We need a robot welding station for shops that build steel girders: a welding arm that travels on a floor track and MIG-welds the stiffeners while the girder lies still alongside. Whatever the girder rests on comes with the station. These shops can't find enough welders, and their girders come a few millimetres off the drawing, so the station has to find the seam itself and keep the wire within 0.5 mm of it. The biggest work is an H-section 710 deep, 308 wide and 5 m long, about 810 kg. Plan on 150 stations a year.

The arm should travel at least 9 m at 0.6 m/s or more, reach at least 1.8 m from its first axis to the wrist, and carry 6 kg at the tool flange. It welds at up to 500 A, two shifts a day, in spatter and grinding dust. Wire comes in 250 kg drums, 500 across and 810 high. The shop gives us three-phase 400 V fused at 63 A. The track may take up 1.2 m of floor width, and the whole station should stay under 3 t without girder and wire. The operator stands outside a guard. We need stop buttons, an input for the guard, and a manual mode that never exceeds 250 mm/s, as the robot safety standard asks.

We're a steel fabricator and machine shop with a jobbing foundry we trust. There will be no hard tooling for a run this size. Nothing may be longer than 6.5 m, because that is what our long mill and the truck take.

## Design

**What the brief asks of the machine**

About 1,200 kg has to move: an estimated 650 kg of carriage and equipment, 280 kg of arm and 250 kg of wire. The worst static case is the arm stretched out level with 6 kg on it. The worst impact is a full-speed run into the end of the track.

**1. The wire and the power source ride with the arm**

If they stood on the floor, wire and water would have to follow several metres of travel, and the wire would be pushed through a long moving bend. With both on the carriage, the wire conduit is 2.9 m long. The price is a heavier carriage. Mains, weld return, gas, air, data and safety lines still have to follow. Side by side they take up 123 mm of a drag chain 140 wide inside, which is fixed near mid-track so that it needs to cover only half the travel.

**2. A rack, because a screw would whirl**

A 40 mm ball screw with 10 m between bearings whirls at about 110 rpm (3.56 × 5,170 m/s × 0.01 m / 10² m² = 1.8 Hz). At 40 mm lead that is 0.07 m/s. A 20-tooth pinion of circular pitch 10 moves 200 mm a turn. Through a 10:1 gearbox the motor gives 667 mm/s at 2,000 rpm. Its 18.6 N·m makes 18.6 × 10 / 0.0318 = 5.8 kN, or about 4.9 kN after losses, enough to give 1,200 kg 4 m/s², before the rotor's own inertia.

The mesh is set from above with the carriage on its rails. Two jack screws push the drive plate toward the rack, and four M12 screws clamp it.

**3. A bed in two halves**

Each half is 5.8 m long: two 150 × 200 × 5 tubes on 12 mm sleepers 1,060 apart. Tubes keep the mass down. With the arm out sideways, the near rail carries about 5.9 kN of dead load and 1.7 kN of tipping load. If all 7.6 kN stood mid-span, one tube would sag 0.04 mm (FL³/48EI, I = 2.0 × 10⁷ mm⁴). The rail and rack seats are milled after welding and stress relief. The halves are screwed and dowelled over the middle sleeper, and the middle rails and rack bridge the joint.

**4. Three pairs of guide blocks**

Two pairs stand under the arm, at x = −100 and 200. On these alone the drum, centred at 1,550, would overhang by 1,350 mm and lift the rear pair. A third pair stands at 1,120. Two 12 mm ribs, 200 deep as far as this pair and 80 tapering to 24 under the drum, and a cross bar bring the drum's load to it.

**5. Stopping at the end of the track**

The moving energy is ½ × 1,200 × 0.667² = 267 J. A drive still pushing 11 kN over 36 mm adds 396 J. Two 400 J buffers leave 137 J for the motor's rotor, whose energy must still be worked out; if it is more, larger buffers are needed. The blocks have 44 mm of rail left when the buffers are touched.

**6. The torch cable goes through the arm**

An outside cable would have to wrap round the torch as J6 turns ±220°, and would catch on stiffeners. The 20 mm torch cable therefore runs in a 35 mm liner through J4 and a 35 mm bore in the wrist spindle. This rules out a motor on the wrist axis. J4 gets a hollow reducer with a belt from a motor beside it. J5 and J6 are driven by belts along the forearm, and J6 turns the spindle through a bevel pair.

**7. Link lengths and torque**

From J1 to the wrist centre: 150 + 765 + √(210² + 1,075²) = 2,010 mm. Static needs, with the payload's centre 300 mm from J5 and link masses estimated:

| Axis | Needs | Rated |
|---|---|---|
| J2 | (35 × 0.38 + 42 × 0.75 + 15 × 1.52 + 5 × 1.85 + 6 × 2.14) × 9.81 = 880 N·m | 1,000 |
| J3 | (15 × 0.75 + 5 × 1.08 + 6 × 1.38) × 9.81 = 245 N·m | 387 |
| J4, J5 | 6 × 9.81 × 0.3 = 18 N·m, plus the wrist | 74, 34 |
| J6, load 100 mm off axis | 5.9 N·m | 11 |

J1 stands upright and only accelerates the arm, with 980 N·m rated. J1 to J3 have cycloidal reducers, whose own bearings carry the links. A counterbalance on J2 would add margin, but also mass and a pinch point, so I leave it out. J2's twelve M10 output screws and twelve M8 case screws must be class 12.9: at 8.8, friction holds 12 × 27 kN × 0.15 × 0.052 m = 2,530 N·m and 12 × 17 kN × 0.15 × 0.087 m = 2,660 N·m against a peak of 2,500.

**8. Holding the girder, finding the seam**

The girder lies on two trestles 497 mm high, with its web level, so that the torch reaches the stiffeners from above.

A line-laser camera on the torch adapter looks at the seam ahead of the wire. The torch has a collision sensor, and a cleaning station rides on the carriage. A pump oils the six blocks and the pinion.

**How the pieces are made**

- Base, turret and upper arm: sand-cast ductile iron. Elbow, forearm and side covers: sand-cast A356, to spare J2 and J3. Sand needs only patterns at 150 a year. It asks for draft, and for 3 mm of stock on machined faces.
- Bed, carriage, pedestal and trestles: S235 tube, bar and laser-cut plate, welded. Faces that set an axis are milled afterwards.
- Deck, covers, cabinet and console: DC01 sheet, laser-cut and bent, powder-coated.
- Wrist body and ear: milled 6061. Spindle, journal and hub: turned C45. J4's liner: printed PA12.
- Bought: motors, reducers, rails, racks, bevel pair, belts, torch, power source, feeder, chain and electrical units.

**Leads and safety circuits**

Mains runs as five single cores and the weld return as three 35 mm² cores (500 / 105 = 4.8 A/mm²), so that they can follow the chain's 100 mm radius. The arm's leads rise through hollow J1 and cross J2 and J3 in a sleeve between clips. Stops and guard act on both channels of a safety relay. In manual mode the pendant's enabling switch takes the guard's place and the arc is barred. The 250 mm/s, however, hangs on the motion controller alone, and a fault in it could throw the arm at whoever holds the pendant inside the guard. Before release, a safety-rated monitor must be added that stops all seven axes before the torch passes 250 mm/s. Still to be worked out are how far below 250 it must trip, since a runaway torch gains speed until the stop takes hold, and which drives and encoders it needs. The model does not have this monitor yet and still shows the present drives and encoders.

**Order of assembly and service**

1. Join, level and anchor the bed; fit rails, racks, buffers and chain.
2. Set the carriage on its blocks, set the mesh, and lower the deck over the pedestal while the arm is still off.
3. Build the arm from the base outward, threading the loom.
4. Fit torch, camera and feeder, then post, power source, cabinet and drum, and lay the hoses.
5. Test stops and brakes, master the arm's axes in their gauge holes, and calibrate the tool point.

The cabinet's mounting plate is wired on the bench and comes out through the door. J4's belt is tensioned through a window under the elbow, but changed only with J4's reducer out; the wrist's belts lie under the side covers. Grease enters each of the three large reducers on one side and leaves on the other.

**Check against the brief**

- Travel 9 m: met, 10.0 m between software limits.
- Speed 0.6 m/s: met, 667 mm/s.
- Reach 1.8 m: met, 2,010 mm.
- Payload 6 kg: inside every rating on estimated masses, but J2 is at 88% before hoses. Links and hoses must be weighed and J2's heating tested; past 1,000 N·m it needs the counterbalance.
- Wire within 0.5 mm of the seam: not shown. The errors of camera, gears and bed must be added up, then the wire's path tested.
- 500 A over two shifts: source and torch are rated for 500 A; duty to be tested.
- Spatter and grinding dust: unproven. The blocks have wipers, but rails and rack lie open from above; a cover for them has to be designed, and isn't in the model yet.
- Track width 1.2 m: met, 1,050 mm over the foot housings.
- Mass 3 t: open. About 2.9 t leaves 0.1 t for cables and coolant, which must be summed before release, then all weighed.
- Longest piece 6.5 m: met, 5.92 m for the half of the bed that carries the middle sleeper.
- Supply 63 A: (31 + 5) kVA / (√3 × 400 V) = 52 A, with an estimated 5 kVA for drives and controls; peaks to be tested.
- Wire drum 500 × 810 and girder 710 × 308 × 5,000: met, both are drawn in place. The fuller trestle carries 78% of 810 kg, at most 6,200 N / (2 × 16 × 10 mm²) = 19 MPa in its web.
- Stops and guard: provided, to be validated.
- Manual mode never above 250 mm/s: not met until the speed monitor is in, then to be validated.

Weak spots still open:

- The levelling feet stand outside the tubes so that they can be reached. Load therefore bends the sleepers and twists the tubes. This comes on top of the 0.04 mm above, and must be worked out before release and measured under the full carriage; if it is too much, the sleepers must be thicker.
- The camera's hose still runs outside the forearm. How much of J6's range it leaves is to be tested. The weld drawn needs ±112°, counting the torch's way in and out; if the hose stops that, it must be rerouted.
- The joint ranges let the arm reach its own cabinet, post, deck and camera, so keep-out zones round all four must be set in the controller and tried out before release.
- The cabinet door opens toward the work, so the carriage must be parked clear of a trestle.
- The two round dowels under the base need matched drilling jigs. A diamond pin in place of one would do without them, but its seat in pad and base is still to be worked out, and the model doesn't have it.
- The console is laid out beside the track's end. In a cell it must move outside the guard, for which nearly 3 m of spare lead lies coiled.

design.py (build123d, millimetres) builds the pieces and their assembly, and ends with product, the parts list, where each made piece names the folder of its shop programs. Its other words: bodies: what moves as one, the first standing still; joins: how the copies of a body hold; joints: a tree, each at 0 in the pose drawn; stops: copies that meet at the end of a range; couples: gears, screws, belts and cables; cables: drawn only; order: each copy with the way it comes from, and how far; show: about six seconds of the product at work; stands: false if it is held, hung or bolted down; mounted: what a wall, door or bench holds; yearly: how many are made in a year; spec: the ratings, loads, sizes and flows of such a product; drives: what moves each axis; tools: tool points with their payload; unit: two parts of one bought reducer or screw. Part 1 of 7:

FILE: design.py
"""Rail-mounted seven-axis arc welding station. X runs along the track, Y across it, Z up; the origin lies on the floor under the arm's first axis."""
import math
from bisect import bisect
from functools import cache
from itertools import accumulate, groupby
from typing import NamedTuple

from build123d import *


# ---------------------------------------------------------------- main sizes
FOOT_Z, SHOULDER_UP, SHOULDER_OUT = 630, 470, 150  # the arm's foot above the floor; J2 above it, and ahead of J1
UPPER_ARM, ELBOW_UP, FOREARM, WRIST = 765, 210, 1075, 100
J4_OUT = 270  # from J3 to the face that carries the forearm
WRIST_DOWN = 32
TRACK_L, TRACK_W, TRACK_MID = 11600, 1050, -2760
TRAVEL = (-8320, 1780)  # from buffer to buffer; the controller's limits lie 50 inside each, which leaves a stroke of 10,000
STOCK = 3  # on the machined faces of castings
LEAD = 0.6  # chamfer at a seat's mouth
SHEET_GAP = 0.4  # between two flanges at a corner

X, Y, Z = Vector(1, 0, 0), Vector(0, 1, 0), Vector(0, 0, 1)
CUT, BOTH = Mode.SUBTRACT, (-1, 1)
PITCH = {3: 0.5, 4: 0.7, 5: 0.8, 6: 1, 8: 1.25, 10: 1.5, 12: 1.75, 16: 2}
CLEAR = {3: 3.4, 4: 4.5, 5: 5.5, 6: 6.6, 8: 9, 10: 11, 12: 13.5, 16: 17.5}
HEAD = {3: 5.5, 4: 7, 5: 8.5, 6: 10, 8: 13, 10: 16, 12: 18, 16: 24}  # ISO 4762
SINK = {3: 6, 4: 8, 5: 10, 6: 11, 8: 15, 10: 18, 12: 20, 16: 26}
SOCKET = {3: 2.5, 4: 3, 5: 4, 6: 5, 8: 6, 10: 8, 12: 10, 16: 14}
BUTTON = {3: (5.7, 1.65), 4: (7.6, 2.2), 5: (9.5, 2.75), 6: (10.5, 3.3), 8: (14, 4.4)}  # ISO 7380
NUT = {4: (7, 3.2), 5: (8, 4.7), 6: (10, 5.2), 8: (13, 6.8), 10: (16, 8.4), 12: (18, 10.8), 16: (24, 14.8)}  # ISO 4032
HEX_HEAD = {8: 5.3, 12: 7.5}  # ISO 4017
DIAMOND, DIAMOND_FLANK = {4: (3.96, 1), 6: (5.95, 1.5), 10: (9.94, 2.5)}, 30  # diamond locating pins: across the lands, and a land's width; the slope of the flanks
DIAMOND_FIT = {3: ("r6", 0.013), 4: ("p6", 0.016), 6: ("p6", 0.016), 10: ("p6", 0.02)}  # their ground shanks: the fit, and its oversize
STEPPED_SHANK = 3  # in the wrist's ear and the camera bracket the head is a shoulder to press against


# ---------------------------------------------------------------- places
def aim(at, z, x=None):
    """A place at a point, with its Z along z."""
    z = Vector(z)
    return Location(Plane(at, x_dir=x or (X if abs(z.X) < 0.9 else Y), z_dir=z))


def point(place, *p):
    return (place * Pos(*p)).position


def way(place, v=Z):
    return point(place, *v) - place.position


def polar(r, angle):
    return r * math.cos(math.radians(angle)), r * math.sin(math.radians(angle))


def ring(pcd, count, start=0):
    return [polar(pcd / 2, start + 360 * k / count) for k in range(count)]


def row(pitch, count, middle=0):
    return [middle + pitch * (k - (count - 1) / 2) for k in range(count)]


def grid(dx, dy, x=0, y=0):
    return [(x + i * dx / 2, y + j * dy / 2) for i in BOTH for j in BOTH]


# ---------------------------------------------------------------- holes and screws
class Bore(NamedTuple):
    """A hole from its mouth into the metal. kind: drill, tap, sink (flat bottom), ream, seat (milled to a fit), pocket or face (milled), back (milled from behind, through the cored hole); cored: the size of the hole that is there before."""
    at: Vector
    way: Vector
    d: float
    depth: float
    kind: str = "drill"
    through: bool = True
    cored: float = 0


class Flat(NamedTuple):
    """A milled face about its middle: long along 'along', wide across, with the stock above it taken away."""
    at: Vector
    up: Vector
    along: Vector
    long: float
    wide: float
    stock: float = 2 * STOCK + 2


class Window(NamedTuple):
    """A milled pocket with round corners, from the middle of its mouth into the metal."""
    at: Vector
    way: Vector
    along: Vector
    long: float
    wide: float
    depth: float
    r: float


def seat(floor, up, d, depth, kind="seat", cored=0, through=False):
    return Bore(Vector(floor) + up * depth, -up, d, depth, kind, through, cored)


def within(place, *groups):
    """Holes, given in the station's frame, in the frame of the piece at that place."""
    back = place.inverse()
    return [h._replace(at=point(back, *h.at), way=way(back, h.way)) for group in groups for h in group]


def flipped(holes):
    """The same through holes, from their other end."""
    return [h._replace(at=h.at + h.way * h.depth, way=-h.way) if h.kind == "drill" else h for h in holes]


class Screws:
    """Like screws: heads bear at the spots on each place's XY plane, shanks point along its -Z, and pass through grip before their thread."""

    def __init__(self, d, length, grip, spots, *places, head="ISO4762"):
        self.d, self.length, self.grip, self.head, self.spots = d, length, grip, head, spots
        self.places = [place * Pos(*spot) for place in places for spot in spots]

    def some(self, first=0, sets=None):
        return self.places[first * len(self.spots):None if sets is None else (first + sets) * len(self.spots)]

    def clear(self, sink=0, sets=None, first=0, depth=None):
        holes = [Bore(p.position, -way(p), CLEAR[self.d], depth or self.grip) for p in self.some(first, sets)]
        return holes + [Bore(point(p, 0, 0, sink), -way(p), SINK[self.d], sink, "sink", False) for p in self.some(first, sets) if sink]

    def tapped(self, through=0, sets=None, first=0):
        depth = through or math.ceil(self.length - self.grip + 2 * PITCH[self.d])
        return [Bore(point(p, 0, 0, -self.grip), -way(p), self.d, depth, "tap", bool(through)) for p in self.some(first, sets)]


class Pins:
    """Like dowels, ISO 2338 m6, at the spots on each place's XY plane: half is pressed into the piece below that plane, and half slips into the piece above.
    beside: the spot of a spigot or round dowel that centres that piece. They are then diamond pins, with their lands across the line to it, and only clock the piece. shank: the pressed half, if it is thinner."""

    def __init__(self, d, length, spots, *places, beside=None, shank=None):
        self.d, self.length, self.spots, self.diamond, self.shank = d, length, spots, bool(beside), shank or d
        heading = lambda u, v: math.degrees(math.atan2(v - beside[1], u - beside[0])) if beside else 0
        self.places = [place * Pos(*spot, -length / 2) * Rot(0, 0, heading(*spot)) for place in places for spot in spots]

    def holes(self, side, through=0, sets=None):
        """The reamed holes below (-1) or above (1)."""
        return [Bore(point(p, 0, 0, self.length / 2), way(p) * side, self.d if side > 0 else self.shank, through or self.length / 2 + (side > 0), "ream", bool(through)) for p in self.places[:sets and sets * len(self.spots)]]


def zero_hole(at, along):
    """One of a pair that lies in line across a joint at the axis's zero; a forked gauge with two pins masters the axis there."""
    return Bore(Vector(at), along, 5, 6, "ream", False)


def threads(holes):
    return [{"male": False, "d": h.d, "pitch": PITCH[h.d], "from": list(h.at), "to": list(h.at + h.way * h.depth)} for h in holes if isinstance(h, Bore) and h.kind == "tap"]


def machine(*groups):
    """Cuts milled faces and holes from the piece that is being built. A seat has a lead-in; a blind thread has its core hole drilled three pitches deeper."""
    features = [h for group in groups for h in group]
    for _, alike in groupby(features, lambda h: h if not isinstance(h, Bore) or h.kind in ("seat", "pocket") else (h.kind, h.d, tuple(h.way))):
        tools = []
        for h in alike:
            if isinstance(h, Flat):
                tools.append(aim(h.at, h.up, h.along) * Solid.make_box(h.long, h.wide, h.stock, Plane((-h.long / 2, -h.wide / 2, 0))))
                continue
            if isinstance(h, Window):
                tools.append(aim(h.at, h.way, h.along) * Solid.extrude(outline(oblong(-h.long / 2, h.long / 2, -h.wide / 2, h.wide / 2, h.r)), Z * h.depth))
                continue
            r, steps = h.d / 2, []
            if h.kind == "tap" and not h.through:
                steps = [(r - PITCH[h.d] / 2, h.depth), (r - PITCH[h.d] / 2, h.depth + 3 * PITCH[h.d])]
            mouth = [(r + LEAD, 0), (r, LEAD)] if h.kind == "seat" else [(r, 0)]
            tools.append(aim(h.at, h.way) * spun([(0, 0), *mouth, (r, h.depth), *steps, (0, steps[-1][1] if steps else h.depth)]))
        add(tools, mode=CUT)


# ---------------------------------------------------------------- sketches and features
def outline(points, plane=Plane.XY):
    """A face through corners (u, v) or (u, v, radius)."""
    corners, edges = [], []
    for before, here, after in zip(points[-1:] + points[:-1], points, points[1:] + points[:1]):
        p = Vector(*here[:2])
        if len(here) < 3 or not here[2]:
            corners.append((p, None, p))
            continue
        a, b = (Vector(*before[:2]) - p).normalized(), (Vector(*after[:2]) - p).normalized()
        half = math.acos(a.dot(b)) / 2
        reach = here[2] / math.tan(half)
        corners.append((p + a * reach, p + (a + b).normalized() * (here[2] / math.sin(half) - here[2]), p + b * reach))
    for (start, middle, end), following in zip(corners, corners[1:] + corners[:1]):
        if middle is not None:
            edges.append(Edge.make_three_point_arc(start, middle, end))
        if (following[0] - end).length > 1e-6:
            edges.append(Edge.make_line(end, following[0]))
    return plane * Face(Wire(edges))


def oblong(u0, u1, v0, v1, r=0):
    return [(u0, v0, r), (u1, v0, r), (u1, v1, r), (u0, v1, r)]


def wrapped(circles, plane=Plane.XY, inset=0):
    """A face whose edge runs anticlockwise round circles (u, v, radius); a negative radius makes a hollow."""
    circles, touch, edges = [(Vector(u, v), r - inset) for u, v, r in circles], [], []
    for (a, ra), (b, rb) in zip(circles, circles[1:] + circles[:1]):
        touch.append(math.atan2((b - a).Y, (b - a).X) - math.acos((ra - rb) / (b - a).length))
    on = lambda circle, t: circle[0] + Vector(math.cos(t), math.sin(t)) * circle[1]
    for k, circle in enumerate(circles):
        start, end = touch[k - 1], touch[k]
        sweep = (end - start) % math.tau - (math.tau if circle[1] < 0 else 0)
        edges += [Edge.make_three_point_arc(on(circle, start), on(circle, start + sweep / 2), on(circle, end)), Edge.make_line(on(circle, end), on(circles[(k + 1) % len(circles)], end))]
    return plane * Face(Wire(edges))


def drafted(circles, plane, *levels):
    """A solid on such an outline, through levels (height, inset)."""
    return Solid.make_loft([wrapped(circles, plane.offset(h), inset).outer_wire() for h, inset in levels], ruled=True)


def corners(u0, u1, v0, v1, r):
    return [(u0 + r, v0 + r, r), (u1 - r, v0 + r, r), (u1 - r, v1 - r, r), (u0 + r, v1 - r, r)]


def spun(profile):
    """A solid of revolution about Z from corners (radius, z) or (radius, z, fillet)."""
    return Solid.revolve(outline(profile, Plane.XZ), 360, Axis.Z)


def turn(profile, place=Location(), mode=Mode.ADD):
    revolve(place * outline(profile, Plane.XZ), Axis(place.position, way(place)), mode=mode)


def prism(points, plane, start, end, mode=Mode.ADD):
    face = points if isinstance(points, Face) else outline(points)
    extrude(plane.offset(start) * face, end - start, dir=plane.z_dir, mode=mode)


def block(x0, x1, y0, y1, z0, z1, r=0, mode=Mode.ADD):
    prism(oblong(min(x0, x1), max(x0, x1), min(y0, y1), max(y0, y1), r), Plane.XY, min(z0, z1), max(z0, z1), mode)


def rod(at, along, d, length, mode=Mode.ADD):
    with Locations(aim(at, along)):
        Cylinder(d / 2, length, align=(Align.CENTER, Align.CENTER, Align.MIN), mode=mode)


def slot(u, v, length, width, angle=0):
    du, dv = polar((length - width) / 2, angle)
    return wrapped([(u - du, v - dv, width / 2), (u + du, v + dv, width / 2)])


def folded(points, t, r=None):
    """The section of a sheet t thick that lies to the left of a line of corners, bent at an inside radius r."""
    r, spots, near, far = r or t, [Vector(*p) for p in points], [], []
    runs = [(b - a).normalized() for a, b in zip(spots, spots[1:])]
    for p, a, b in zip(spots, runs[:1] + runs, runs + runs[-1:]):
        q, bend = p + Z.cross(a + b) * (t / (1 + a.dot(b))), a.cross(b).Z
        near.append((p.X, p.Y, 0 if abs(bend) < 1e-9 else r + t * (bend > 0)))
        far.append((q.X, q.Y, 0 if abs(bend) < 1e-9 else r + t * (bend < 0)))
    return outline(near + far[::-1])


def flange(start, end, out, up, t, height):
    """Bends a flange up from the edge of a sheet: start and end lie on the sheet's underside, two thicknesses short of the flange's outer face."""
    start, end = Vector(start), Vector(end)
    plane = Plane(start, x_dir=out, z_dir=out.cross(up))
    length = (end - start).dot(plane.z_dir)
    prism(folded([(-t, 0), (2 * t, 0), (2 * t, height)], t), plane, min(0, length), max(0, length))


SIDE = Plane((0, 0, 0), x_dir=Y, z_dir=X)  # u = y, v = z, along x
FRONT = Plane((0, 0, 0), x_dir=X, z_dir=-Y)  # u = x, v = z, toward -y


# ---------------------------------------------------------------- flowing bodies
def section(x, y0, y1, z0, z1, n, mid, slope, side):
    """The outline across X at x: y0 to y1 wide at height mid, z0 to z1 high. n: 2 an ellipse, 3 full, 6 nearly square; (above, below) if they differ. Both halves lean in from mid by slope, the draft."""
    y, half, edges = (y0 + y1) / 2, (y1 - y0) / 2, []
    for high, power in zip((z1 - mid, z0 - mid), n if isinstance(n, tuple) else (n, n)):
        if abs(high) < 1e-6:
            edges.append(Edge.make_line((x, y1, mid), (x, y0, mid)))
            continue
        lean = min(slope * abs(high), 0.6 * half)
        turns = [k * math.pi / 400 for k in range(401)]
        rise = [abs(math.sin(t)) ** (2 / power) if 0 < k < 400 else 0 for k, t in enumerate(turns)]
        fine = [Vector(x, y + (half - lean * r) * math.copysign(abs(math.cos(t)) ** (2 / power), math.cos(t)), mid + high * r) for t, r in zip(turns, rise)]
        run = [0, *accumulate((b - a).length for a, b in zip(fine, fine[1:]))]
        spots = [(bisect(run, s := run[-1] * k / 12) - 1, s) for k in range(1, 12)]
        points = [fine[0], *(fine[i] + (fine[i + 1] - fine[i]) * ((s - run[i]) / (run[i + 1] - run[i])) for i, s in spots), fine[-1]]
        ways = [Vector(0, -lean, way * high).normalized() * (run[-1] / 12) for way in (1, -1)]
        edges.append(Edge.make_spline(points, ways, parameters=list(range(13)), scale=False))
    return Wire([edges[side < 0], Edge.make_line((x, y0, mid), (x, y1, mid))] if side else edges)


def rounded(s, depth, how):
    """Rows that close the end s over depth: a "dome", a barrel about "y" or "z" (which narrows at its tip, for draft), or "flat" with an edge of that radius."""
    x, y0, y1, z0, z1, n, mid = s
    y, out = (y0 + y1) / 2, []
    for f in (0.12, 0.2, 0.3, 0.4, 0.5, 0.6, 0.7, 0.8, 0.87, 0.93, 0.97, 0.99, 1):
        fy, fz = {"dome": (f, f), "y": (1, f), "z": (f, 1 - (1 - f) ** 4 * 1.3), "flat": (1, 1)}[how]
        edge = abs(depth) * (1 - f) * (how == "flat")
        out.append((x + depth * (1 - math.sqrt(1 - f * f)), y + (y0 - y) * fy + edge, y + (y1 - y) * fy - edge, mid + (z0 - mid) * fz + edge, mid + (z1 - mid) * fz - edge, n, mid))
    return out


def even(rows):
    """Rows at even steps, on curves that pass through the given ones and never overshoot them: a loft through uneven sections bulges."""
    flat = [(*r[:5], *(r[5] if isinstance(r[5], tuple) else (r[5], r[5])), r[6]) for r in rows]
    steps = [math.hypot(b[0] - a[0], max(abs(v - u) for u, v in zip(a[1:5], b[1:5]))) for a, b in zip(flat, flat[1:])]
    rates = [[(v - u) / h for u, v in zip(a, b)] for a, b, h in zip(flat, flat[1:], steps)]
    slopes = [rates[0], *([2 * p * q / (p + q) if p * q > 0 else 0 for p, q in zip(a, b)] for a, b in zip(rates, rates[1:])), rates[-1]]
    out, count = [], min(max(round(sum(steps) / 15), 20), 40)
    for i in range(count):
        s, k = i * sum(steps) / (count - 1), 0
        while k < len(steps) - 1 and s > steps[k]:
            s, k = s - steps[k], k + 1
        t, h = s / steps[k], steps[k]
        r = [(1 + 2 * t) * (1 - t) ** 2 * a + t * (1 - t) ** 2 * h * p + t * t * (3 - 2 * t) * b + t * t * (t - 1) * h * q for a, b, p, q in zip(flat[k], flat[k + 1], slopes[k], slopes[k + 1])]
        out.append((*r[:5], (r[5], r[6]), r[7]))
    return out


def laid(rows, wall, start, end, past):
    rows = [(*r[:5], r[5] if len(r) > 5 else 2.5, r[6] if len(r) > 6 else (r[3] + r[4]) / 2) for r in rows]
    if wall:
        slope = lambda k, i: (rows[min(k + 1, len(rows) - 1)][i] - rows[max(k - 1, 0)][i]) / (rows[min(k + 1, len(rows) - 1)][0] - rows[max(k - 1, 0)][0])
        rows = [(r[0], *(r[i] + wall * math.hypot(1, slope(k, i)) * (1 if i % 2 else -1) for i in range(1, 5)), *r[5:]) for k, r in enumerate(rows)]
    for way, how in ((1, start), (-1, end)):
        first, rest = (rows[0], rows[1:]) if way > 0 else (rows[-1], rows[-2::-1])
        first = (first[0] + way * (wall if how else -past * bool(wall)), *first[1:])
        rows = ((rounded(first, way * max(how[0] - wall, 1), how[1]) if how else [first]) + rest)[::way]
    return even(rows)


def body(rows, wall=0.0, start=None, end=None, side=0, past=1.0, draft=1.5, at=Plane.XY):
    """A smooth solid along X through rows (x, y0, y1, z0, z1, n, mid); n and mid may be left off; mid = z0 (a flat bottom) is for solid bodies with square or dome ends only.
    start, end: (depth, "dome", "y", "z" or "flat") closes that end inside the first or last x, round or with an edge radius, and the next row lies further in than depth; None cuts it square and leaves it open.
    With wall: the room inside, which runs past an open end. side: 1 or -1 gives only what lies above or below mid; a room then reaches 1 past it, so that a half shell is the one less the other. at: where X, Y and Z lie."""
    rows = [(*r[:6], r[6] - side * bool(wall)) for r in laid(rows, wall, start, end, past)]
    near = [(rows[max(k - 1, 0)], rows[min(k + 1, len(rows) - 1)]) for k in range(len(rows))]
    steep = [min(math.hypot(1, max(abs(b[1] - a[1]), abs(b[2] - a[2])) / (b[0] - a[0])), 4) for a, b in near]
    return Solid.make_loft([at * section(*r, math.tan(math.radians(draft)) * s, side) for r, s in zip(rows, steep)])


# ---------------------------------------------------------------- standard parts
@cache
def make_screw(d, length, head):
    with BuildPart() as screw:
        shank = [(0, -length), (d / 2 - PITCH[d] / 2, -length), (d / 2, PITCH[d] / 2 - length), (d / 2, 0)]
        if head == "ISO4762":
            top = d
            turn([*shank, (HEAD[d] / 2, 0), (HEAD[d] / 2, 0.9 * d), (HEAD[d] / 2 - 0.1 * d, d), (0, d)])
        elif head == "ISO7380":
            across, top = BUTTON[d]
            turn([*shank, (across / 2, 0), (across / 2, 0.15 * top), (0.4 * across, 0.65 * top), (0.22 * across, top), (0, top)])
        else:
            top = 0
            turn([*shank, (0, 0)])
        with BuildSketch(Plane.XY.offset(top)):
            RegularPolygon((SOCKET[d] if head == "ISO4762" else d / 2) / 2, 6, major_radius=False)
        extrude(amount=-0.5 * (top or d), mode=CUT)
    return screw.part


@cache
def make_hex_screw(d, length):
    with BuildPart() as screw:
        turn([(0, -length), (d / 2 - PITCH[d] / 2, -length), (d / 2, PITCH[d] / 2 - length), (d / 2, 0), (0, 0)])
        with BuildSketch():
            RegularPolygon(NUT[d][0] / 2, 6, major_radius=False)
        extrude(amount=HEX_HEAD[d])
    return screw.part


@cache
def make_pin(d, length):
    with BuildPart() as pin:
        turn([(0, 0), (0.4 * d, 0), (d / 2, 0.1 * d), (d / 2, length - 0.1 * d), (0.4 * d, length), (0, length)])
    return pin.part


@cache
def make_diamond_pin(d, length, shank):
    """Its round shank is tight in an H7 hole, so that it can't turn. Its head keeps two lands, toward +Y and -Y; it seats on the joint's face, or begins just under it if the shank is as thick."""
    (across, land), r, lead, slope = DIAMOND[d], (shank + DIAMOND_FIT[shank][1]) / 2, 0.1 * d, math.tan(math.radians(DIAMOND_FLANK))
    neck, tip = length / 2 - lead * (shank == d), (math.sqrt(across ** 2 - land ** 2) + land / slope) / 2
    with BuildPart() as pin:
        turn([(0, neck), (across / 2, neck), (across / 2, length - lead), (across / 2 - lead, length), (0, length)])
        prism([(tip * slope, 0), (0, tip), (-tip * slope, 0), (0, -tip)], Plane.XY, neck, length, Mode.INTERSECT)
        turn([(0, 0), (r - lead, 0), (r, lead), (r, neck), (0, neck)])
    return pin.part


class Clip(NamedTuple):
    """A rubber-lined P-clip: its screw stands at the origin, its eye lies toward +X and runs along Y."""
    d: float
    wide: float
    screw: int

    @property
    def eye(self):
        return Vector(self.d / 2 + CLIP_T + HEAD[self.screw] / 2 + 2, 0, self.d / 2 + CLIP_T)

    @property
    def name(self):
        return f"rubber-lined P-clip {self.d} x {self.wide}, M{self.screw}"


CLIP_T = 2


@cache
def make_clip(c):
    with BuildPart() as clip:  # band and lining are drawn as one
        block(-c.wide / 2, c.eye.X, -c.wide / 2, c.wide / 2, 0, CLIP_T)
        rod(c.eye - Y * c.wide / 2, Y, c.d + 2 * CLIP_T - 0.2, c.wide)
        rod(c.eye - Y * c.wide / 2, Y, c.d, c.wide, CUT)
        machine([Bore(Z * CLIP_T, -Z, CLEAR[c.screw], CLIP_T)])
    return clip.part


@cache
def make_nut(d):
    with BuildPart() as nut:
        with BuildSketch():
            RegularPolygon(NUT[d][0] / 2, 6, major_radius=False)
            Circle(d / 2, mode=CUT)
        extrude(amount=NUT[d][1])
    return nut.part


@cache
def make_ring(bore, outside, width):
    """A lip seal, sleeve or tube."""
    with BuildPart() as part:
        turn(oblong(bore / 2, outside / 2, 0, width))
    return part.part


@cache
def make_cap(d, t):
    """A sealing cap for a bore; its closed end lies on z = 0."""
    with BuildPart() as cap:
        turn([(0, 0), (d / 2, 0), (d / 2, t - 0.6), (d / 2 - 0.4, t), (d / 2 - 2, t), (d / 2 - 2, 1.5), (0, 1.5)])
    return cap.part


@cache
def make_race(bore, outside, width, inner):
    """A ball bearing's inner ring, or its outer ring with balls and shields."""
    split = bore / 2 + 0.16 * (outside - bore)
    with BuildPart() as race:
        if inner:
            turn(oblong(bore / 2, split, 0, width))
        else:
            lip = outside / 2 - 0.16 * (outside - bore)
            turn([(split + 0.1, 0.3), (lip, 0.3), (lip, 0), (outside / 2, 0), (outside / 2, width), (lip, width), (lip, width - 0.3), (split + 0.1, width - 0.3)])
    return race.part


# ---------------------------------------------------------------- servo motors: the flange's face lies on z = 0, the shaft points up, the plugs toward +x
class Servo(NamedTuple):
    name: str
    square: float
    length: float
    pilot: float
    pcd: float
    screw: int
    ear: float
    shaft: float
    reach: float
    key: float
    kg: float

    @property
    def brake_z(self):
        return -round(0.62 * self.length)

    @property
    def cap_z(self):
        return -round(0.82 * self.length)

    @property
    def key_top(self):
        return self.shaft / 2 + 0.4 * self.key

    def plug(self, power):
        """The mouth of the power or encoder socket."""
        if power:
            return (0.64 if self.square > 60 else 0.52) * self.square, 0, (self.brake_z + self.cap_z) / 2
        return 0.46 * self.square, 0, (self.cap_z - self.length) / 2

    @property
    def end_thread(self):
        """The larger shafts have an M6 centre hole."""
        return [Bore(Z * self.reach, -Z, 6, 16, "tap", False)] * (self.shaft > 14)

    def screws(self, place, length):
        return Screws(self.screw, length, self.ear, ring(self.pcd, 4, 45), place * aim((0, 0, -self.ear), -Z))


TRACK_SERVO = Servo("AC servo motor 2.9 kW 18.6 N m 400 V, up to 3000 rpm, 180 flange, 24 V brake, absolute encoder", 180, 230, 114.3, 200, 12, 18, 22, 55, 6, 18)
BIG_SERVO = Servo("AC servo motor 3 kW 11.5 N m 400 V, up to 4000 rpm, 130 flange, 24 V brake, absolute encoder", 130, 196, 110, 145, 8, 12, 22, 50, 6, 12.5)
J3_SERVO = Servo("AC servo motor 1 kW 4 N m 230 V, up to 4000 rpm, 80 flange, 24 V brake, absolute encoder", 80, 175, 70, 90, 5, 8, 19, 35, 6, 4.2)
J4_SERVO = Servo("AC servo motor 400 W 1.27 N m 230 V, up to 6000 rpm, 60 flange, 24 V brake, absolute encoder", 60, 135, 50, 70, 4, 7, 14, 38, 5, 1.7)
J5_SERVO = Servo("AC servo motor 200 W 0.64 N m 230 V, up to 6000 rpm, 60 flange, 24 V brake, absolute encoder", 60, 108, 50, 70, 4, 7, 14, 30, 5, 1.3)
J6_SERVO = Servo("AC servo motor 150 W 0.48 N m 230 V, up to 6000 rpm, 40 flange, 24 V brake, absolute encoder", 40, 112, 30, 46, 3, 5, 8, 28, 3, 0.8)
PILOT_H, LIGHT_PRESS = 3, 0.006  # the press is on the diameter of a clamp hub or a small bearing's seat


def servo_section(s):
    """A square with its corners hollowed for the screws."""
    h, notch = s.square / 2, s.pcd / 2 * math.sqrt(0.5) - HEAD[s.screw] / 2 - 1
    quarter = [(h, notch, 0.02 * h), (notch, notch, HEAD[s.screw] / 2), (notch, h, 0.02 * h)]
    return [(u * c - v * n, u * n + v * c, r) for c, n in ((1, 0), (0, 1), (-1, 0), (0, -1)) for u, v, r in quarter]


@cache
def make_servo_stator(s):
    h = s.square / 2
    with BuildPart() as stator:
        block(-h, h, -h, h, -s.ear, 0, r=0.16 * s.square)
        prism(servo_section(s), Plane.XY, s.brake_z, -s.ear)
        rod((0, 0, 0), Z, s.pilot, PILOT_H)
        rod((0, 0, s.brake_z), Z, 0.5 * s.square + 1, -s.brake_z - s.ear - 3, CUT)  # the stator's bore
        rod((0, 0, s.brake_z), Z, s.shaft + 0.2, s.length, CUT)
        machine([h._replace(d=5.5) if s.square == 60 else h for h in s.screws(Location(), 0).clear()])
    return stator.part


@cache
def make_servo_rotor(s):
    r, pack, disc = s.shaft / 2, 0.25 * s.square, (s.brake_z + s.cap_z) / 2
    with BuildPart() as rotor:
        turn([(0, s.cap_z - 5), (0.2 * s.square, s.cap_z - 5), (0.2 * s.square, s.cap_z - 3), (r, s.cap_z - 3),  # code disc
              (r, disc - 2), (0.3 * s.square, disc - 2), (0.3 * s.square, disc + 2), (r, disc + 2),  # brake disc
              (r, s.brake_z + 3), (pack, s.brake_z + 3), (pack, -s.ear - 6), (r, -s.ear - 6), (r, s.reach - 0.5), (r - 0.5, s.reach), (0, s.reach)])
        block(0, s.key_top, -s.key / 2, s.key / 2, PILOT_H + 4, s.reach - 2)  # key, ISO 773
        machine(s.end_thread)
    return rotor.part


@cache
def make_servo_brake(s):
    x, _, z = s.plug(True)
    with BuildPart() as brake:
        prism(servo_section(s), Plane.XY, s.cap_z, s.brake_z)
        rod((0, 0, z), X, min(0.24 * s.square, 0.16 * s.length), x)
        rod((0, 0, z - 2.3), Z, 0.6 * s.square + 1, 4.6, CUT)
        rod((0, 0, s.cap_z), Z, s.shaft + 0.2, s.length, CUT)
    return brake.part


@cache
def make_servo_encoder(s):
    x, _, z = s.plug(False)
    r, wall = min(0.43 * s.square, 0.2 * s.square + 16), 2.5
    with BuildPart() as cap:
        turn([(0, -s.length), (r, -s.length, 3), (r, s.cap_z), (0, s.cap_z)])
        rod((0, 0, z), X, 0.1 * s.length, x)
        rod((0, 0, s.cap_z - 8), Z, 2 * (r - wall), 8, CUT)
    return cap.part


def keyway(s, z0, z1, press=0):
    """The bore and keyway for that servo's shaft."""
    rod((0, 0, z0), Z, s.shaft - press, z1 - z0, CUT)
    block(0, s.key_top + 0.2, -s.key / 2, s.key / 2, z0, z1, mode=CUT)


# ---------------------------------------------------------------- reducers: the flange seats on z = 0, the output faces up
class Reducer(NamedTuple):
    name: str
    ratio: float
    flange: float
    thick: float
    pcd: float
    body: float
    depth: float
    out_z: float
    out_d: float
    out_pcd: float
    shaft: float
    bore: float
    in_d: float
    in_z: float
    in_pcd: float
    kg: tuple


J1_GEAR = Reducer("hollow cycloidal reducer 100C, 36.75 to 1, 980 N m", 36.75, 250, 22, 233, 210, 20, 52, 190, 145, 76, 64, 100, -29, 88, (8.5, 10, 1))
J2_GEAR = Reducer("cycloidal reducer 100N, 121 to 1, 1000 N m", 121, 189, 22, 174, 160, 30, 40, 136, 104, 40, 0, 40, -45, 0, (8.6, 4.6, 0.6))
J3_GEAR = Reducer("cycloidal reducer 42N, 121 to 1, 412 N m", 121, 159, 20, 145, 133, 26, 39, 113, 86, 35, 0, 35, -43, 0, (2.8, 3.1, 0.4))
J4_GEAR = Reducer("strain wave reducer, large hollow, flange 147, 50 to 1, 76 N m, bore 56", 50, 147, 11, 132, 115, 32.5, 25, 97, 74, 64, 56, 73, -39.5, 65, (2.7, 0.7, 0.45))
J5_GEAR = Reducer("strain wave reducer, hollow size 20, flange 95, 80 to 1, 34 N m, bore 21", 80, 95, 8, 84, 74, 25.5, 19, 62, 46, 26, 21, 34, -31.5, 27.5, (0.94, 0.28, 0.12))
J6_GEAR = Reducer("strain wave reducer, flat size 20 with input shaft, flange 95, 50 to 1, 17 N m", 50, 95, 8, 84, 74, 11.6, 16, 62, 46, 14, 0, 10, -32.5, 0, (0.62, 0.24, 0.06))
CASE_BACK = 5  # the case ends so far below the output face


def make_reducer_case(g, holes):
    r, top = g.body / 2, g.out_z - CASE_BACK
    with BuildPart() as case:
        turn([(g.shaft / 2 + 0.3, -g.depth), (r - 0.8, -g.depth), (r, 0.8 - g.depth), (r, 0), (g.flange / 2, 0), (g.flange / 2, g.thick), (r, g.thick), (r, top - 0.8), (r - 0.8, top),
              (g.out_d / 2 + 0.3, top), (g.out_d / 2 + 0.3, 2), (g.shaft / 2 + 0.3, 2)])
        machine(holes)
    return case.part


def make_reducer_output(g, holes):
    with BuildPart() as output:
        turn([(g.shaft / 2 + 0.3, 2.3), (g.out_d / 2, 2.3), (g.out_d / 2, g.out_z - 0.5), (g.out_d / 2 - 0.5, g.out_z), (g.shaft / 2 + 0.3, g.out_z)])
        machine(holes)
    return output.part


def make_reducer_input(g, holes=(), servo=None):
    with BuildPart() as shaft:
        if servo:  # the input gear: keyed on the motor's shaft, and screwed against its end
            turn([(0, g.in_z), (g.shaft / 2 - 1, g.in_z), (g.shaft / 2, g.in_z + 2), (g.shaft / 2, g.out_z - 8), (0, g.out_z - 8)])
            keyway(servo, g.in_z, holes[0].at.Z - holes[0].depth)
        else:
            turn([(g.bore / 2, g.in_z), (g.in_d / 2, g.in_z), (g.in_d / 2, -g.depth - 0.4), (g.shaft / 2, -g.depth - 0.4), (g.shaft / 2, g.out_z - 1), (g.bore / 2, g.out_z - 1)])
        machine(holes)
    return shaft.part


def case_screws(g, place, d, length, behind=False):
    """Their heads bear on the flange's front, or behind it."""
    return Screws(d, length, g.thick, ring(g.pcd, 12, 15), place * (aim((0, 0, 0), -Z) if behind else Pos(0, 0, g.thick)))


def output_pin(g, place, d, length, angle):
    """The reducer's output centres the link, and a diamond pin clocks it"""
    return Pins(d, length, [polar(g.out_pcd / 2, angle)], place * Pos(0, 0, g.out_z), beside=(0, 0))


def output_screws(g, place, d, length, grip, count, start=0):
    return Screws(d, length, grip, ring(g.out_pcd, count, start), place * Pos(0, 0, g.out_z + grip))


def centre_screw(g, place, shaft_end):
    head = g.out_z - 15
    return Screws(6, 45, head - shaft_end, [(0, 0)], place * Pos(0, 0, head))


def grease_holes(places, wall):
    return [Bore(at.position, -way(at), 8, wall, "tap") for at in places]


def input_screws(g, place, d, length, grip, head="ISO4762"):
    return Screws(d, length, grip, ring(g.in_pcd, 6), place * aim((0, 0, g.in_z - grip), -Z), head=head)


# ---------------------------------------------------------------- gears, pulleys and belts
def involute(module, teeth, backlash):
    """The outline of a 20 degree spur gear with a tooth on +X."""
    pitch, edges = module * teeth / 2, []
    base, tip, root = pitch * math.cos(math.radians(20)), pitch + module, pitch - 1.25 * module
    roll = lambda r: math.tan(a := math.acos(min(base / r, 1))) - a
    half = lambda r: (math.pi * module / 2 - backlash) / (2 * pitch) + roll(pitch) - roll(r)
    at = lambda r, a: Vector(r * math.cos(a), r * math.sin(a))
    low = max(base, root)
    radii = [low + (tip - low) * f for f in (0, 0.1, 0.3, 0.6, 1)]
    for k in range(teeth):
        a, step = k * math.tau / teeth, math.tau / teeth
        if root < low:
            edges += [Edge.make_line(at(root, a + s * half(low)), at(low, a + s * half(low))) for s in BOTH]
        edges += [Edge.make_spline([at(r, a + s * half(r)) for r in radii]) for s in BOTH]
        edges.append(Edge.make_three_point_arc(at(tip, a - half(tip)), at(tip, a), at(tip, a + half(tip))))
        edges.append(Edge.make_three_point_arc(at(root, a + half(low)), at(root, a + step / 2), at(root, a + step - half(low))))
    return Face(Wire.combine(edges)[0])


BELT_PITCH, BELT_W, BELT_BACK, BELT_LAND, GROOVE_W, GROOVE_DEPTH, PULLEY_FACE = 5, 9, 1.1, 0.57, 3.2, 2.2, 10  # HTD 5M


def pitch_r(teeth):
    return teeth * BELT_PITCH / math.tau


def grooves(teeth, z0, z1, phase=0):
    r = pitch_r(teeth) - BELT_LAND - GROOVE_DEPTH + GROOVE_W / 2
    cutter = Solid.extrude(Plane.XY.offset(z0) * slot(r + 3, 0, 6 + GROOVE_W, GROOVE_W), (0, 0, z1 - z0))
    add([Rot(0, 0, phase + 360 * k / teeth) * cutter for k in range(teeth)], mode=CUT)


class Belt(NamedTuple):
    """Pulley 1 turns about Z at the origin, pulley 2 at x = centres."""
    teeth: int
    first: int
    second: int

    @property
    def centres(self):
        r1, r2, c = pitch_r(self.first), pitch_r(self.second), 100
        for _ in range(20):
            a = math.asin((r1 - r2) / c)
            c = (self.teeth * BELT_PITCH - r1 * (math.pi + 2 * a) - r2 * (math.pi - 2 * a)) / (2 * math.cos(a))
        return c

    @property
    def name(self):
        return f"timing belt round-tooth 5 mm, 9 wide, endless, {self.teeth * BELT_PITCH} long, {self.teeth} teeth"


def make_belt(belt):
    r1, r2, c = pitch_r(belt.first), pitch_r(belt.second), belt.centres
    loop, lean = [(0, 0, r1), (c, 0, r2)], math.asin((r1 - r2) / c)
    with BuildPart() as band:
        prism(wrapped(loop, inset=-BELT_BACK), Plane.XY, -BELT_W / 2, BELT_W / 2)
        prism(wrapped(loop, inset=BELT_LAND), Plane.XY, -BELT_W / 2, BELT_W / 2, CUT)
        # teeth on the two runs; those in the pulleys' grooves are left out
        tooth = Solid.extrude(Plane.XY.offset(-BELT_W / 2) * outline([(-1.5, 0), (-1.1, -2.5), (1.1, -2.5), (1.5, 0)]), (0, 0, BELT_W))
        run = c * math.cos(lean)
        add([Rot(0, 0, -side * math.degrees(lean)) * Pos(s, side * r1) * Rot(0, 0, 90 - 90 * side) * tooth for side in BOTH for s in row(BELT_PITCH, int(run / BELT_PITCH) - 6, run / 2)])
    return band.part


class Pulley(NamedTuple):
    """A stock pulley with two flanges: the belt's middle lies on z = 0, the hub below it."""
    teeth: int
    bore: float
    hub: float
    servo: Servo = None

    @property
    def screw_z(self):
        return -PULLEY_FACE / 2 - 1 - HUB_L / 2

    @property
    def name(self):
        return f"timing pulley HTD 5M, {self.teeth} teeth, 9 mm belt, bore {self.bore}" + ", keyway" * bool(self.servo)

    @property
    def set_screw(self):
        return Pos(self.servo.key_top if self.servo else self.bore / 2 - SHAFT_FLAT, 0, self.screw_z) * aim((SET_L, 0, 0), X)

    @property
    def holes(self):
        return [Bore(Vector(self.hub / 2, 0, self.screw_z), -X, 4, (self.hub - self.bore) / 2 + 0.5, "tap")]


HUB_L, SET_L, SHAFT_FLAT = 8, 5, 0.5


@cache
def make_pulley(p):
    r, h = pitch_r(p.teeth) - BELT_LAND, PULLEY_FACE / 2
    with BuildPart() as pulley:
        turn([(0, -h - 1 - HUB_L), (p.hub / 2, -h - 1 - HUB_L), (p.hub / 2, -h - 1), (r + 2.5, -h - 1), (r + 2.5, -h), (r, -h), (r, h), (r + 2.5, h), (r + 2.5, h + 1), (0, h + 1)])
        grooves(p.teeth, -h, h)
        if p.servo:
            keyway(p.servo, -20, 20)
        else:
            Hole(p.bore / 2)
        machine(p.holes)
    return pulley.part


# ================================================================ the arm
BASE_AT = Pos(0, 0, FOOT_Z)
BASE_H, BASE_R, BASE_DECK, DECK_T, FOOT_BOLTS, LUG_H = 170, 172, 121, 20, 316, 30
BOX_OUT, BOX_HALF, BOX_TOP = 300, 120, 156
TURRET_AT = BASE_AT * Pos(0, 0, BASE_DECK + J1_GEAR.out_z)
ARM_AT = Pos(-SHOULDER_OUT, 0, FOOT_Z + SHOULDER_UP)
ELBOW_AT = ARM_AT * Pos(0, 0, UPPER_ARM)
FOREARM_AT = ELBOW_AT * Pos(-J4_OUT, 0, ELBOW_UP)
TIP = J4_OUT - FOREARM  # the wrist's centre on the forearm
WRIST_AT = FOREARM_AT * Pos(TIP, 0, 0) * Rot(0, -90 - WRIST_DOWN, 0)  # Z runs to the flange, X to the camera's side

# J1: the reducer's carrier stands on the base, its case carries the turret
J1_AT = TURRET_AT * aim((0, 0, 0), -Z)
J1_MODULE, J1_WHEEL, J1_PINION, J1_FLOOR, GEAR_ROOM = 2, 78, 24, 81, 63
J1_OFFSET = J1_MODULE * (J1_WHEEL + J1_PINION) / 2
J1_MOTOR_AT = TURRET_AT * aim((J1_OFFSET, 0, J1_FLOOR), -Z)
GUARD_D, GUARD_SEAL, TUBE_STEP = 60, (60, 75, 8), 1
J1_CASE_SCREWS = case_screws(J1_GEAR, J1_AT, 10, 35)
J1_OUT_SCREWS = output_screws(J1_GEAR, J1_AT, 12, 40, DECK_T, 9)
J1_WHEEL_SCREWS = input_screws(J1_GEAR, J1_AT, 5, 25, 18)
J1_MOTOR_SCREWS = BIG_SERVO.screws(J1_MOTOR_AT, 25)
J1_PINS = output_pin(J1_GEAR, J1_AT, 10, 20, 20)
# Grease goes in above the gears, passes down through the reducer, and leaves by a tube to the connector panel
J1_PLUGS_AT = [TURRET_AT * Pos(70, s * 73, J1_FLOOR) for s in BOTH]
J1_DRAIN = polar(50, 60)
DRAIN_AT = BASE_AT * aim((*J1_DRAIN, BASE_DECK - DECK_T), -Z, X)
# J1's hard stop: a dog on the turret's rim meets a sleeved pin on the connector box, at 171.5 degrees either way
STOP_X, STOP_SEAT, STOP_D, STOP_HELD, STOP_COLLAR_H, STOP_SLEEVE = 205, BOX_TOP - 1, 24, 29, 8, (25, 36, 32)
STOP_PIN_AT = BASE_AT * Pos(STOP_X, 0, STOP_SEAT)
LOOM_UP, LOOM_T, LOOM_HOLE, LOOM_D = 20, 3, 56, 27  # a plate over the hollow axis grips the loom, so that it twists below and lies still above
LOOM_AT = TURRET_AT * Pos(0, 0, J1_FLOOR + LOOM_UP)
LOOM_SCREWS = Screws(5, 30, LOOM_T + LOOM_UP, [(30, -36), (30, 36)], LOOM_AT * Pos(0, 0, LOOM_T))
FOOT_SCREWS = Screws(16, 50, LUG_H, grid(FOOT_BOLTS, FOOT_BOLTS), BASE_AT * Pos(0, 0, LUG_H))
FOOT_PINS = Pins(10, 20, [(-136, -136), (136, 136)], BASE_AT)
PANEL_T, PANEL_Z = 4, 84
PANEL_AT = BASE_AT * aim((BOX_OUT, 0, PANEL_Z), X, Y)
PANEL_SCREWS = Screws(5, 12, PANEL_T, grid(216, 120), PANEL_AT * Pos(0, 0, PANEL_T))

# J2 and J3: motor on the near side of a wall, reducer on its far side
J2_FACE, J2_SEAT, J2_END, J2_BARREL, J2_SEAL = 14, 70, 90, 112, (40, 55, 8)
J3_FACE, J3_SEAT, J3_END, J3_BARREL, J3_SEAL = 3, 51, 72, 96, (35, 47, 7)
J2_AT, J2_MOTOR_AT = ARM_AT * aim((0, J2_SEAT, 0), Y, -Z), ARM_AT * aim((0, J2_FACE, 0), Y, -Z)
J3_AT, J3_MOTOR_AT = ELBOW_AT * aim((0, J3_SEAT, 0), Y, Z), ELBOW_AT * aim((0, J3_FACE, 0), Y, Z)
J2_CASE_SCREWS, J3_CASE_SCREWS = case_screws(J2_GEAR, J2_AT, 8, 35), case_screws(J3_GEAR, J3_AT, 6, 30)
HUB_WEB = 20
J2_OUT_SCREWS, J3_OUT_SCREWS = output_screws(J2_GEAR, J2_AT, 10, 35, HUB_WEB, 12), output_screws(J3_GEAR, J3_AT, 8, 35, HUB_WEB, 12)
J2_GEAR_SCREWS, J3_GEAR_SCREWS = centre_screw(J2_GEAR, J2_AT, J2_FACE + BIG_SERVO.reach - J2_SEAT), centre_screw(J3_GEAR, J3_AT, J3_FACE + J3_SERVO.reach - J3_SEAT)
J2_PINS, J3_PINS = output_pin(J2_GEAR, J2_AT, 6, 16, 15), output_pin(J3_GEAR, J3_AT, 6, 16, 15)
# Grease goes in beside the motor, passes through the reducer, and leaves at the hub, where a key also reaches the input gear's screw
HUB_PLUGS_AT = [at * Pos(0, 0, g.out_z + HUB_WEB) for at, g in ((J2_AT, J2_GEAR), (J3_AT, J3_GEAR))]
J2_PLUG_AT, J3_PLUG_AT = J2_MOTOR_AT * aim((-74, 0, 0), -Z), J3_MOTOR_AT * aim((-52, 0, 0), -Z)
J2_MOTOR_SCREWS, J3_MOTOR_SCREWS = BIG_SERVO.screws(J2_MOTOR_AT, 25), J3_SERVO.screws(J3_MOTOR_AT, 16)

# J4: a belt from the motor beside the axis to a hollow reducer
J4_SEAT = J4_GEAR.out_z - J4_OUT
J4_FRONT, J4_BACK, J4_WALL, J4_R, J4_DROP, J4_PLATE_T = -265, -108, -163, 83, 29, 6
J4_AT = ELBOW_AT * aim((J4_SEAT, 0, ELBOW_UP), -X)
J4_BELT = Belt(86, 52, 30)
J4_SIDE = Vector(0, *polar(1, 180 + J4_DROP))
J4_MOTOR = Vector(J4_WALL, 0, ELBOW_UP) + J4_SIDE * J4_BELT.centres
J4_MOTOR_AT = ELBOW_AT * aim(J4_MOTOR, -X, -Z)
J4_CASE_SCREWS = case_screws(J4_GEAR, J4_AT, 5, 20)
J4_OUT_SCREWS = output_screws(J4_GEAR, J4_AT, 5, 20, 12, 12, 15)
J4_PULLEY_SCREWS = input_screws(J4_GEAR, J4_AT, 4, 20, 14)
J4_PINS = output_pin(J4_GEAR, J4_AT, 4, 10, 90)
J4_MOTOR_SCREWS = J4_SERVO.screws(J4_MOTOR_AT, 12)
J4_PLATE_SCREWS = Screws(4, 12, J4_PLATE_T, [(-37, 4), (0, 37), (37, 4)], J4_MOTOR_AT * aim((0, 0, 0), -Z, -X))

BELT_COVER_AT, BELT_COVER_T = ELBOW_AT * aim((-208, -83, 113), -Z, X), 2  # a window under the elbow, to put the belt on and to try its tension
BELT_COVER_SCREWS = Screws(4, 8, BELT_COVER_T, grid(62, 20, 0, -3), BELT_COVER_AT * Pos(0, 0, BELT_COVER_T), head="ISO7380")
# The torch cable runs alone in a liner that turns with the forearm, and its plug passes through; the wrist motors' leads lie in the ring between the liner and the elbow's tube
J4_TUBE, LINER, LINER_NOSE, LINER_FLANGE, LINER_GAP = (50, 54, 170), (35, 38, 178), 14, (32, 4), 100
LINER_AT = FOREARM_AT * aim((-J4_OUT_SCREWS.grip, 0, 0), X)
LINER_SCREWS = Screws(3, 12, LINER_FLANGE[1], ring(72, 2), LINER_AT * aim(Z * -LINER_FLANGE[1], -Z))
PAD_X, PAD_Z, SHELF_Z = -212, 313, 100
MAST_T, SHELF_T = 6, 3
MAST_SCREWS = Screws(6, 16, MAST_T, grid(56, 68), ELBOW_AT * Pos(PAD_X, 0, PAD_Z + MAST_T))
SHELF_SCREWS = Screws(8, 16, SHELF_T, grid(36, 80), ELBOW_AT * Pos(52, 0, SHELF_Z + SHELF_T))

# J5's reducer on the far cheek, J6's on the near one, so that the fork stays open round the wrist's centre
CHEEK_IN, CHEEK_OUT, COVER_OUT, COVER_WALL, TIP_R = 46, 66, 109, 4.5, 56
WRIST_HALF, J5_FACE, J6_FACE = 44, 42, 51.5
J5_AT = FOREARM_AT * aim((TIP, J5_FACE + J5_GEAR.out_z, 0), -Y)
J6_AT = FOREARM_AT * aim((TIP, -J6_FACE - J6_GEAR.out_z, 0), Y)
J5_BELT, J6_BELT_1, J6_BELT_2 = Belt(201, 28, 24), Belt(94, 20, 20), Belt(96, 28, 20)
J5_RISE, J6_RISE, IDLER_RISE = 10.5, 10.5, 12.5
J5_MOTOR = Vector(TIP, CHEEK_OUT, 0) + Rot(0, -J5_RISE, 0).x_axis.direction * J5_BELT.centres
IDLER = Vector(TIP, -CHEEK_OUT, 0) + Rot(0, -IDLER_RISE, 0).x_axis.direction * J6_BELT_2.centres
J6_MOTOR = IDLER + Rot(0, -J6_RISE, 0).x_axis.direction * J6_BELT_1.centres
J5_MOTOR_AT, J6_MOTOR_AT = FOREARM_AT * aim(J5_MOTOR, Y, -X), FOREARM_AT * aim(J6_MOTOR, -Y, -X)
J5_SERVO_AT, J6_SERVO_AT = J5_MOTOR_AT * Rot(0, 0, -90), J6_MOTOR_AT * Rot(0, 0, 180)  # plugs toward the tunnel
IDLER_AT = FOREARM_AT * aim(IDLER, -Y, X)
PLATE_T = 4
J5_CASE_SCREWS, J6_CASE_SCREWS = case_screws(J5_GEAR, J5_AT, 3, 14, True), case_screws(J6_GEAR, J6_AT, 3, 16, True)
J5_OUT_SCREWS, J6_OUT_SCREWS = output_screws(J5_GEAR, J5_AT, 4, 16, 8.5, 8, 22.5), output_screws(J6_GEAR, J6_AT, 4, 10, 3, 8, 22.5)
J5_PINS = output_pin(J5_GEAR, J5_AT, 4, 10, 0)
J5_PULLEY_SCREWS = input_screws(J5_GEAR, J5_AT, 3, 12, 6.5, "ISO7380")
J5_MOTOR_SCREWS, J6_MOTOR_SCREWS = J5_SERVO.screws(J5_MOTOR_AT, 12), J6_SERVO.screws(J6_MOTOR_AT, 8)
J5_PLATE_SCREWS = Screws(4, 12, PLATE_T, [(46, 18), (46, -18), (-46, 0)], J5_MOTOR_AT * Pos(0, 0, PLATE_T))
J6_PLATE_SCREWS = Screws(4, 12, PLATE_T, [(-46, 16), (-46, -16), (36, 26)], J6_MOTOR_AT * Pos(0, 0, PLATE_T))
IDLER_SCREWS = Screws(4, 12, PLATE_T, [(0, 26), (0, -26)], IDLER_AT * Pos(0, 0, PLATE_T))
COVER_GRIP = 22
COVER_SPOTS = [(-735, 58), (-590, 88), (-490, 102), (-298, 96), (-300, -42), (-400, 21), (-545, 14), (-705, -19)]
NEAR_COVER_SCREWS = Screws(4, 30, COVER_GRIP, COVER_SPOTS, FOREARM_AT * aim((0, -CHEEK_OUT - COVER_GRIP, 0), -Y, X))
FAR_COVER_SCREWS = Screws(4, 30, COVER_GRIP, [(x, -z) for x, z in COVER_SPOTS], FOREARM_AT * aim((0, CHEEK_OUT + COVER_GRIP, 0), Y, X))

# Clips hold the loom on the turret, in the upper arm, on the elbow and in the forearm, and the welding bundle on the turret and the upper arm
LOOM_CLIP, LEAD_CLIP, BUNDLE_CLIP = Clip(22, 12, 5), Clip(12, 12, 5), Clip(35, 15, 6)
TURRET_FAR, ARM_PADS, NECK_HALF, MOTOR_ROOM_HALF = 180, ((56, 136, 400), (40, 192, 300)), 54, 42
LOOM_CLIPS_AT = [TURRET_AT * aim((-18, TURRET_FAR, 71), Y, Z), ARM_AT * aim(ARM_PADS[0], Y, X), ELBOW_AT * aim((-80, NECK_HALF, 118), Y, X + Z)]
LEAD_CLIP_AT = FOREARM_AT * aim((-318, -MOTOR_ROOM_HALF, 50), Y, -Z)
BUNDLE_CLIPS_AT = [TURRET_AT * aim((20, TURRET_FAR, 77), Y, -Z), ARM_AT * aim(ARM_PADS[1], Y, X)]
LOOM_CLIP_SCREWS = Screws(5, 10, CLIP_T, [(0, 0)], *[at * Pos(0, 0, CLIP_T) for at in (*LOOM_CLIPS_AT, LEAD_CLIP_AT)])
BUNDLE_CLIP_SCREWS = Screws(6, 10, CLIP_T, [(0, 0)], *[at * Pos(0, 0, CLIP_T) for at in BUNDLE_CLIPS_AT])

# ---------------------------------------------------------------- base
LUGS = [c for k in range(4) for c in ((*polar(FOOT_BOLTS / math.sqrt(2), 45 + 90 * k), 41), (*polar(228, 90 + 90 * k), -56))]
BASE_CUTS = [
    Flat(Vector(50, 0, 0), -Z, X, 510, 404, STOCK + 0.5), *[Flat(Vector(0, s * (BASE_R - 2), 9), -Z, Y, 24, 50, 9) for s in BOTH],
    seat((0, 0, BASE_DECK + 3), Z, 222, 4, "pocket", 50), seat((0, 0, BASE_DECK), Z, J1_GEAR.out_d, 3, cored=50),
    seat((0, 0, BASE_DECK - DECK_T), -Z, 190, 4, "pocket", 50), seat((0, 0, BASE_DECK - DECK_T), Z, GUARD_D - TUBE_STEP, DECK_T, cored=50, through=True),
    *[seat((x, y, LUG_H), Z, 36, 5, "pocket") for x, y in FOOT_SCREWS.spots], seat((STOP_X, 0, STOP_SEAT), Z, 40, 2, "pocket")]
BASE_HOLES = [*within(BASE_AT, J1_OUT_SCREWS.clear(), flipped(FOOT_SCREWS.clear()), J1_PINS.holes(1, DECK_T), FOOT_PINS.holes(1)),
              Bore(Vector(STOP_X, 0, STOP_SEAT), -Z, STOP_D, STOP_HELD, "ream"), Bore(Vector(*J1_DRAIN, BASE_DECK), -Z, 10, DECK_T, "tap")]
BASE_DRAINS = [Bore(Vector(x, y, BASE_DECK - 1), -Z, 6.6, 14) for x, y in ring(270, 4, 45)]  # they also hold the casting on the mill
LUG_HOLES = [Bore(Vector(x, y, 18) + (out := Vector(*polar(1, math.degrees(math.atan2(y, x)) + a))) * LUGS[0][2], -out, 6, 10, "tap", False) for x, y in FOOT_SCREWS.spots for a in (-25, 25)]
BASE_SIDE_HOLES = [*within(BASE_AT, PANEL_SCREWS.tapped()), *LUG_HOLES, zero_hole((0, BASE_R - 1, 160), -Y)]


@cache
def base_skin():
    with BuildPart() as skin:
        add(drafted(LUGS, Plane.XY, (-STOCK, 0), (100, 3)))
        turn([(0, -STOCK), (290, -STOCK), (290, 34), (222, 44, 40), (160, 98), (0, 98)], mode=Mode.INTERSECT)
        for x, y in FOOT_SCREWS.spots:  # a scoop round each bolt
            turn([(0, LUG_H + STOCK), (31, LUG_H + STOCK, 8), (38, 100), (0, 100)], Pos(x, y, 0), CUT)
        turn([(0, -STOCK), (BASE_R + 8, -STOCK), (BASE_R + 7, 22, 8), (BASE_R + 2, 36, 20), (BASE_R - 2, BASE_H, 2), (0, BASE_H)])
        add(drafted(corners(100, BOX_OUT + 30, -BOX_HALF - 4, BOX_HALF + 4, 10), Plane.XY, (-STOCK, 0), (BOX_TOP - 4, 4), (BOX_TOP, 7)))
        block(BOX_OUT, BOX_OUT + 40, -200, 200, -10, 200, mode=CUT)
    return skin.part


@cache
def base_room():
    """The rooms above and below the deck, and the connector box."""
    under, over = BASE_DECK - DECK_T - STOCK, BASE_DECK + 3 + STOCK
    with BuildPart() as room:
        prism(oblong(-BOX_HALF + 9, BOX_HALF - 9, 10, BOX_TOP - 10, 12), SIDE, 100, BOX_OUT - 24)
        turn([(0, under - 14), (BASE_R + 1, under - 14), (BASE_R + 1, BASE_H + 1), (0, BASE_H + 1)], mode=CUT)
        turn([(0, STOP_SEAT - STOP_HELD), (21, STOP_SEAT - STOP_HELD), (24, BOX_TOP), (0, BOX_TOP)], Pos(STOP_X, 0, 0), CUT)  # the stop pin's boss
        turn([(0, -STOCK), (BASE_R - 5, -STOCK), (BASE_R - 10, under + 9, 12), (102, under + 9, 8), (88, under), (25, under), (25, over), (106, over), (116, over - 7, 6),
              (BASE_R - 11, over - 7, 10), (BASE_R - 12, BASE_H), (0, BASE_H)])
        prism(oblong(-BOX_HALF + 20, BOX_HALF - 20, 14, BOX_TOP - 14, 20), SIDE, BOX_OUT - 30, BOX_OUT)
    return room.part


def make_base():
    with BuildPart() as base:
        add(base_skin())
        add(base_room(), mode=CUT)
        machine(BASE_CUTS, BASE_HOLES, BASE_DRAINS, BASE_SIDE_HOLES)
    return base.part


# ---------------------------------------------------------------- turret
UPRIGHT = Plane((0, 0, 0), x_dir=Z, z_dir=Y)  # rows run up; their y is x, their z is y
J2 = point(TURRET_AT.inverse() * ARM_AT, 0, 0, 0)
TURRET_ROWS = [(52, -150, 120, -146, 146, 2, 0), (100, -176, 90, -148, 138, 2.2, 0), (150, -208, 36, -136, 118, 2.6, 0), (215, -245, -10, -108, 90, 3.2, 0),
               (J2.Z - 20, -262, -34, -86, 80, 4, 0), (J2.Z + J2_BARREL + 2, -262, -38, -78, 78, 4, 0)]
TURRET_ROOM = [(J1_FLOOR - 8, -146, 100, -134, 130, 2.1, 0), (100, -163, 80, -136, 126, 2.2, 0), (150, -194, 22, -123, 105, 2.6, 0), (215, -232, -23, -96, 78, 3.2, 0),
               (J2.Z - 20, -250, -46, -74, 66, 4, 0), (J2.Z + J2_BARREL - 10, -250, -50, -66, 64, 4, 0)]
TURRET_WALL, DRUM_R, COLLAR_H, WINDOW_R, WELL_R = 11, 170, 146, 88, 92
DRUM_SIDE = [(-220, -40, 30), (260, -40, 30), (260, COLLAR_H - 30, 30), (30, COLLAR_H - 60, 60), (-220, 36, 30)]
DRUM_END = [(-200, -40), (200, -40), (200, 98), (108, 100, 20), (96, COLLAR_H + 10), (-200, COLLAR_H + 10)]  # lower where the upper arm swings back
TEARDROP = [(J2.X, J2.Z, WINDOW_R), (-104, 128, 14)]
TURRET_PADS = [(-40, 40, 44, 112, 180), (62, 124, 38, 92, 162), (-156, -112, 30, 72, 146)]  # x, z and how far each stands toward the work
EYE = Vector(72, -126, COLLAR_H - 5)
TURRET_CUTS = [
    Flat(J2 + Vector(0, 8, J2_BARREL), Z, Y, 180, 76, 6.5),  # the casting stands on this flat while its foot is milled
    seat((0, 0, 0), -Z, 268, 4, "pocket", 202), seat((0, 0, J1_GEAR.depth + 2), -Z, J1_GEAR.body, J1_GEAR.depth + 2, cored=202),
    seat(EYE, Z, 34, 4, "pocket"), seat((J1_OFFSET, 0, J1_FLOOR), Z, 172, 4, "pocket", 66), seat((J1_OFFSET, 0, J1_FLOOR - 6), Z, BIG_SERVO.pilot, 6, cored=66),
    seat((0, 0, GEAR_ROOM + GUARD_SEAL[2]), -Z, GUARD_SEAL[1], GUARD_SEAL[2] + 1, cored=64),
    seat(J2 + Y * J2_END, Y, 234, 14, "pocket", 190), seat(J2 + Y * J2_SEAT, Y, J2_GEAR.flange + 3, J2_END - J2_SEAT, "pocket", 150),
    seat(J2 + Y * (J2_SEAT - J2_GEAR.depth - 1), Y, 146, STOCK + 1, "pocket", 46), seat(J2 + Y * (J2_SEAT - J2_GEAR.depth - 1), Y, J2_GEAR.body, J2_GEAR.depth + 1, cored=146),
    seat(J2 + Y * (J2_FACE + 16), Y, J2_SEAL[1], 9, cored=46),
    seat(J2 + Y * J2_FACE, -Y, 170, 4, "pocket", 46), seat(J2 + Y * (J2_FACE + PILOT_H + 1), -Y, BIG_SERVO.pilot, PILOT_H + 1, cored=46)]
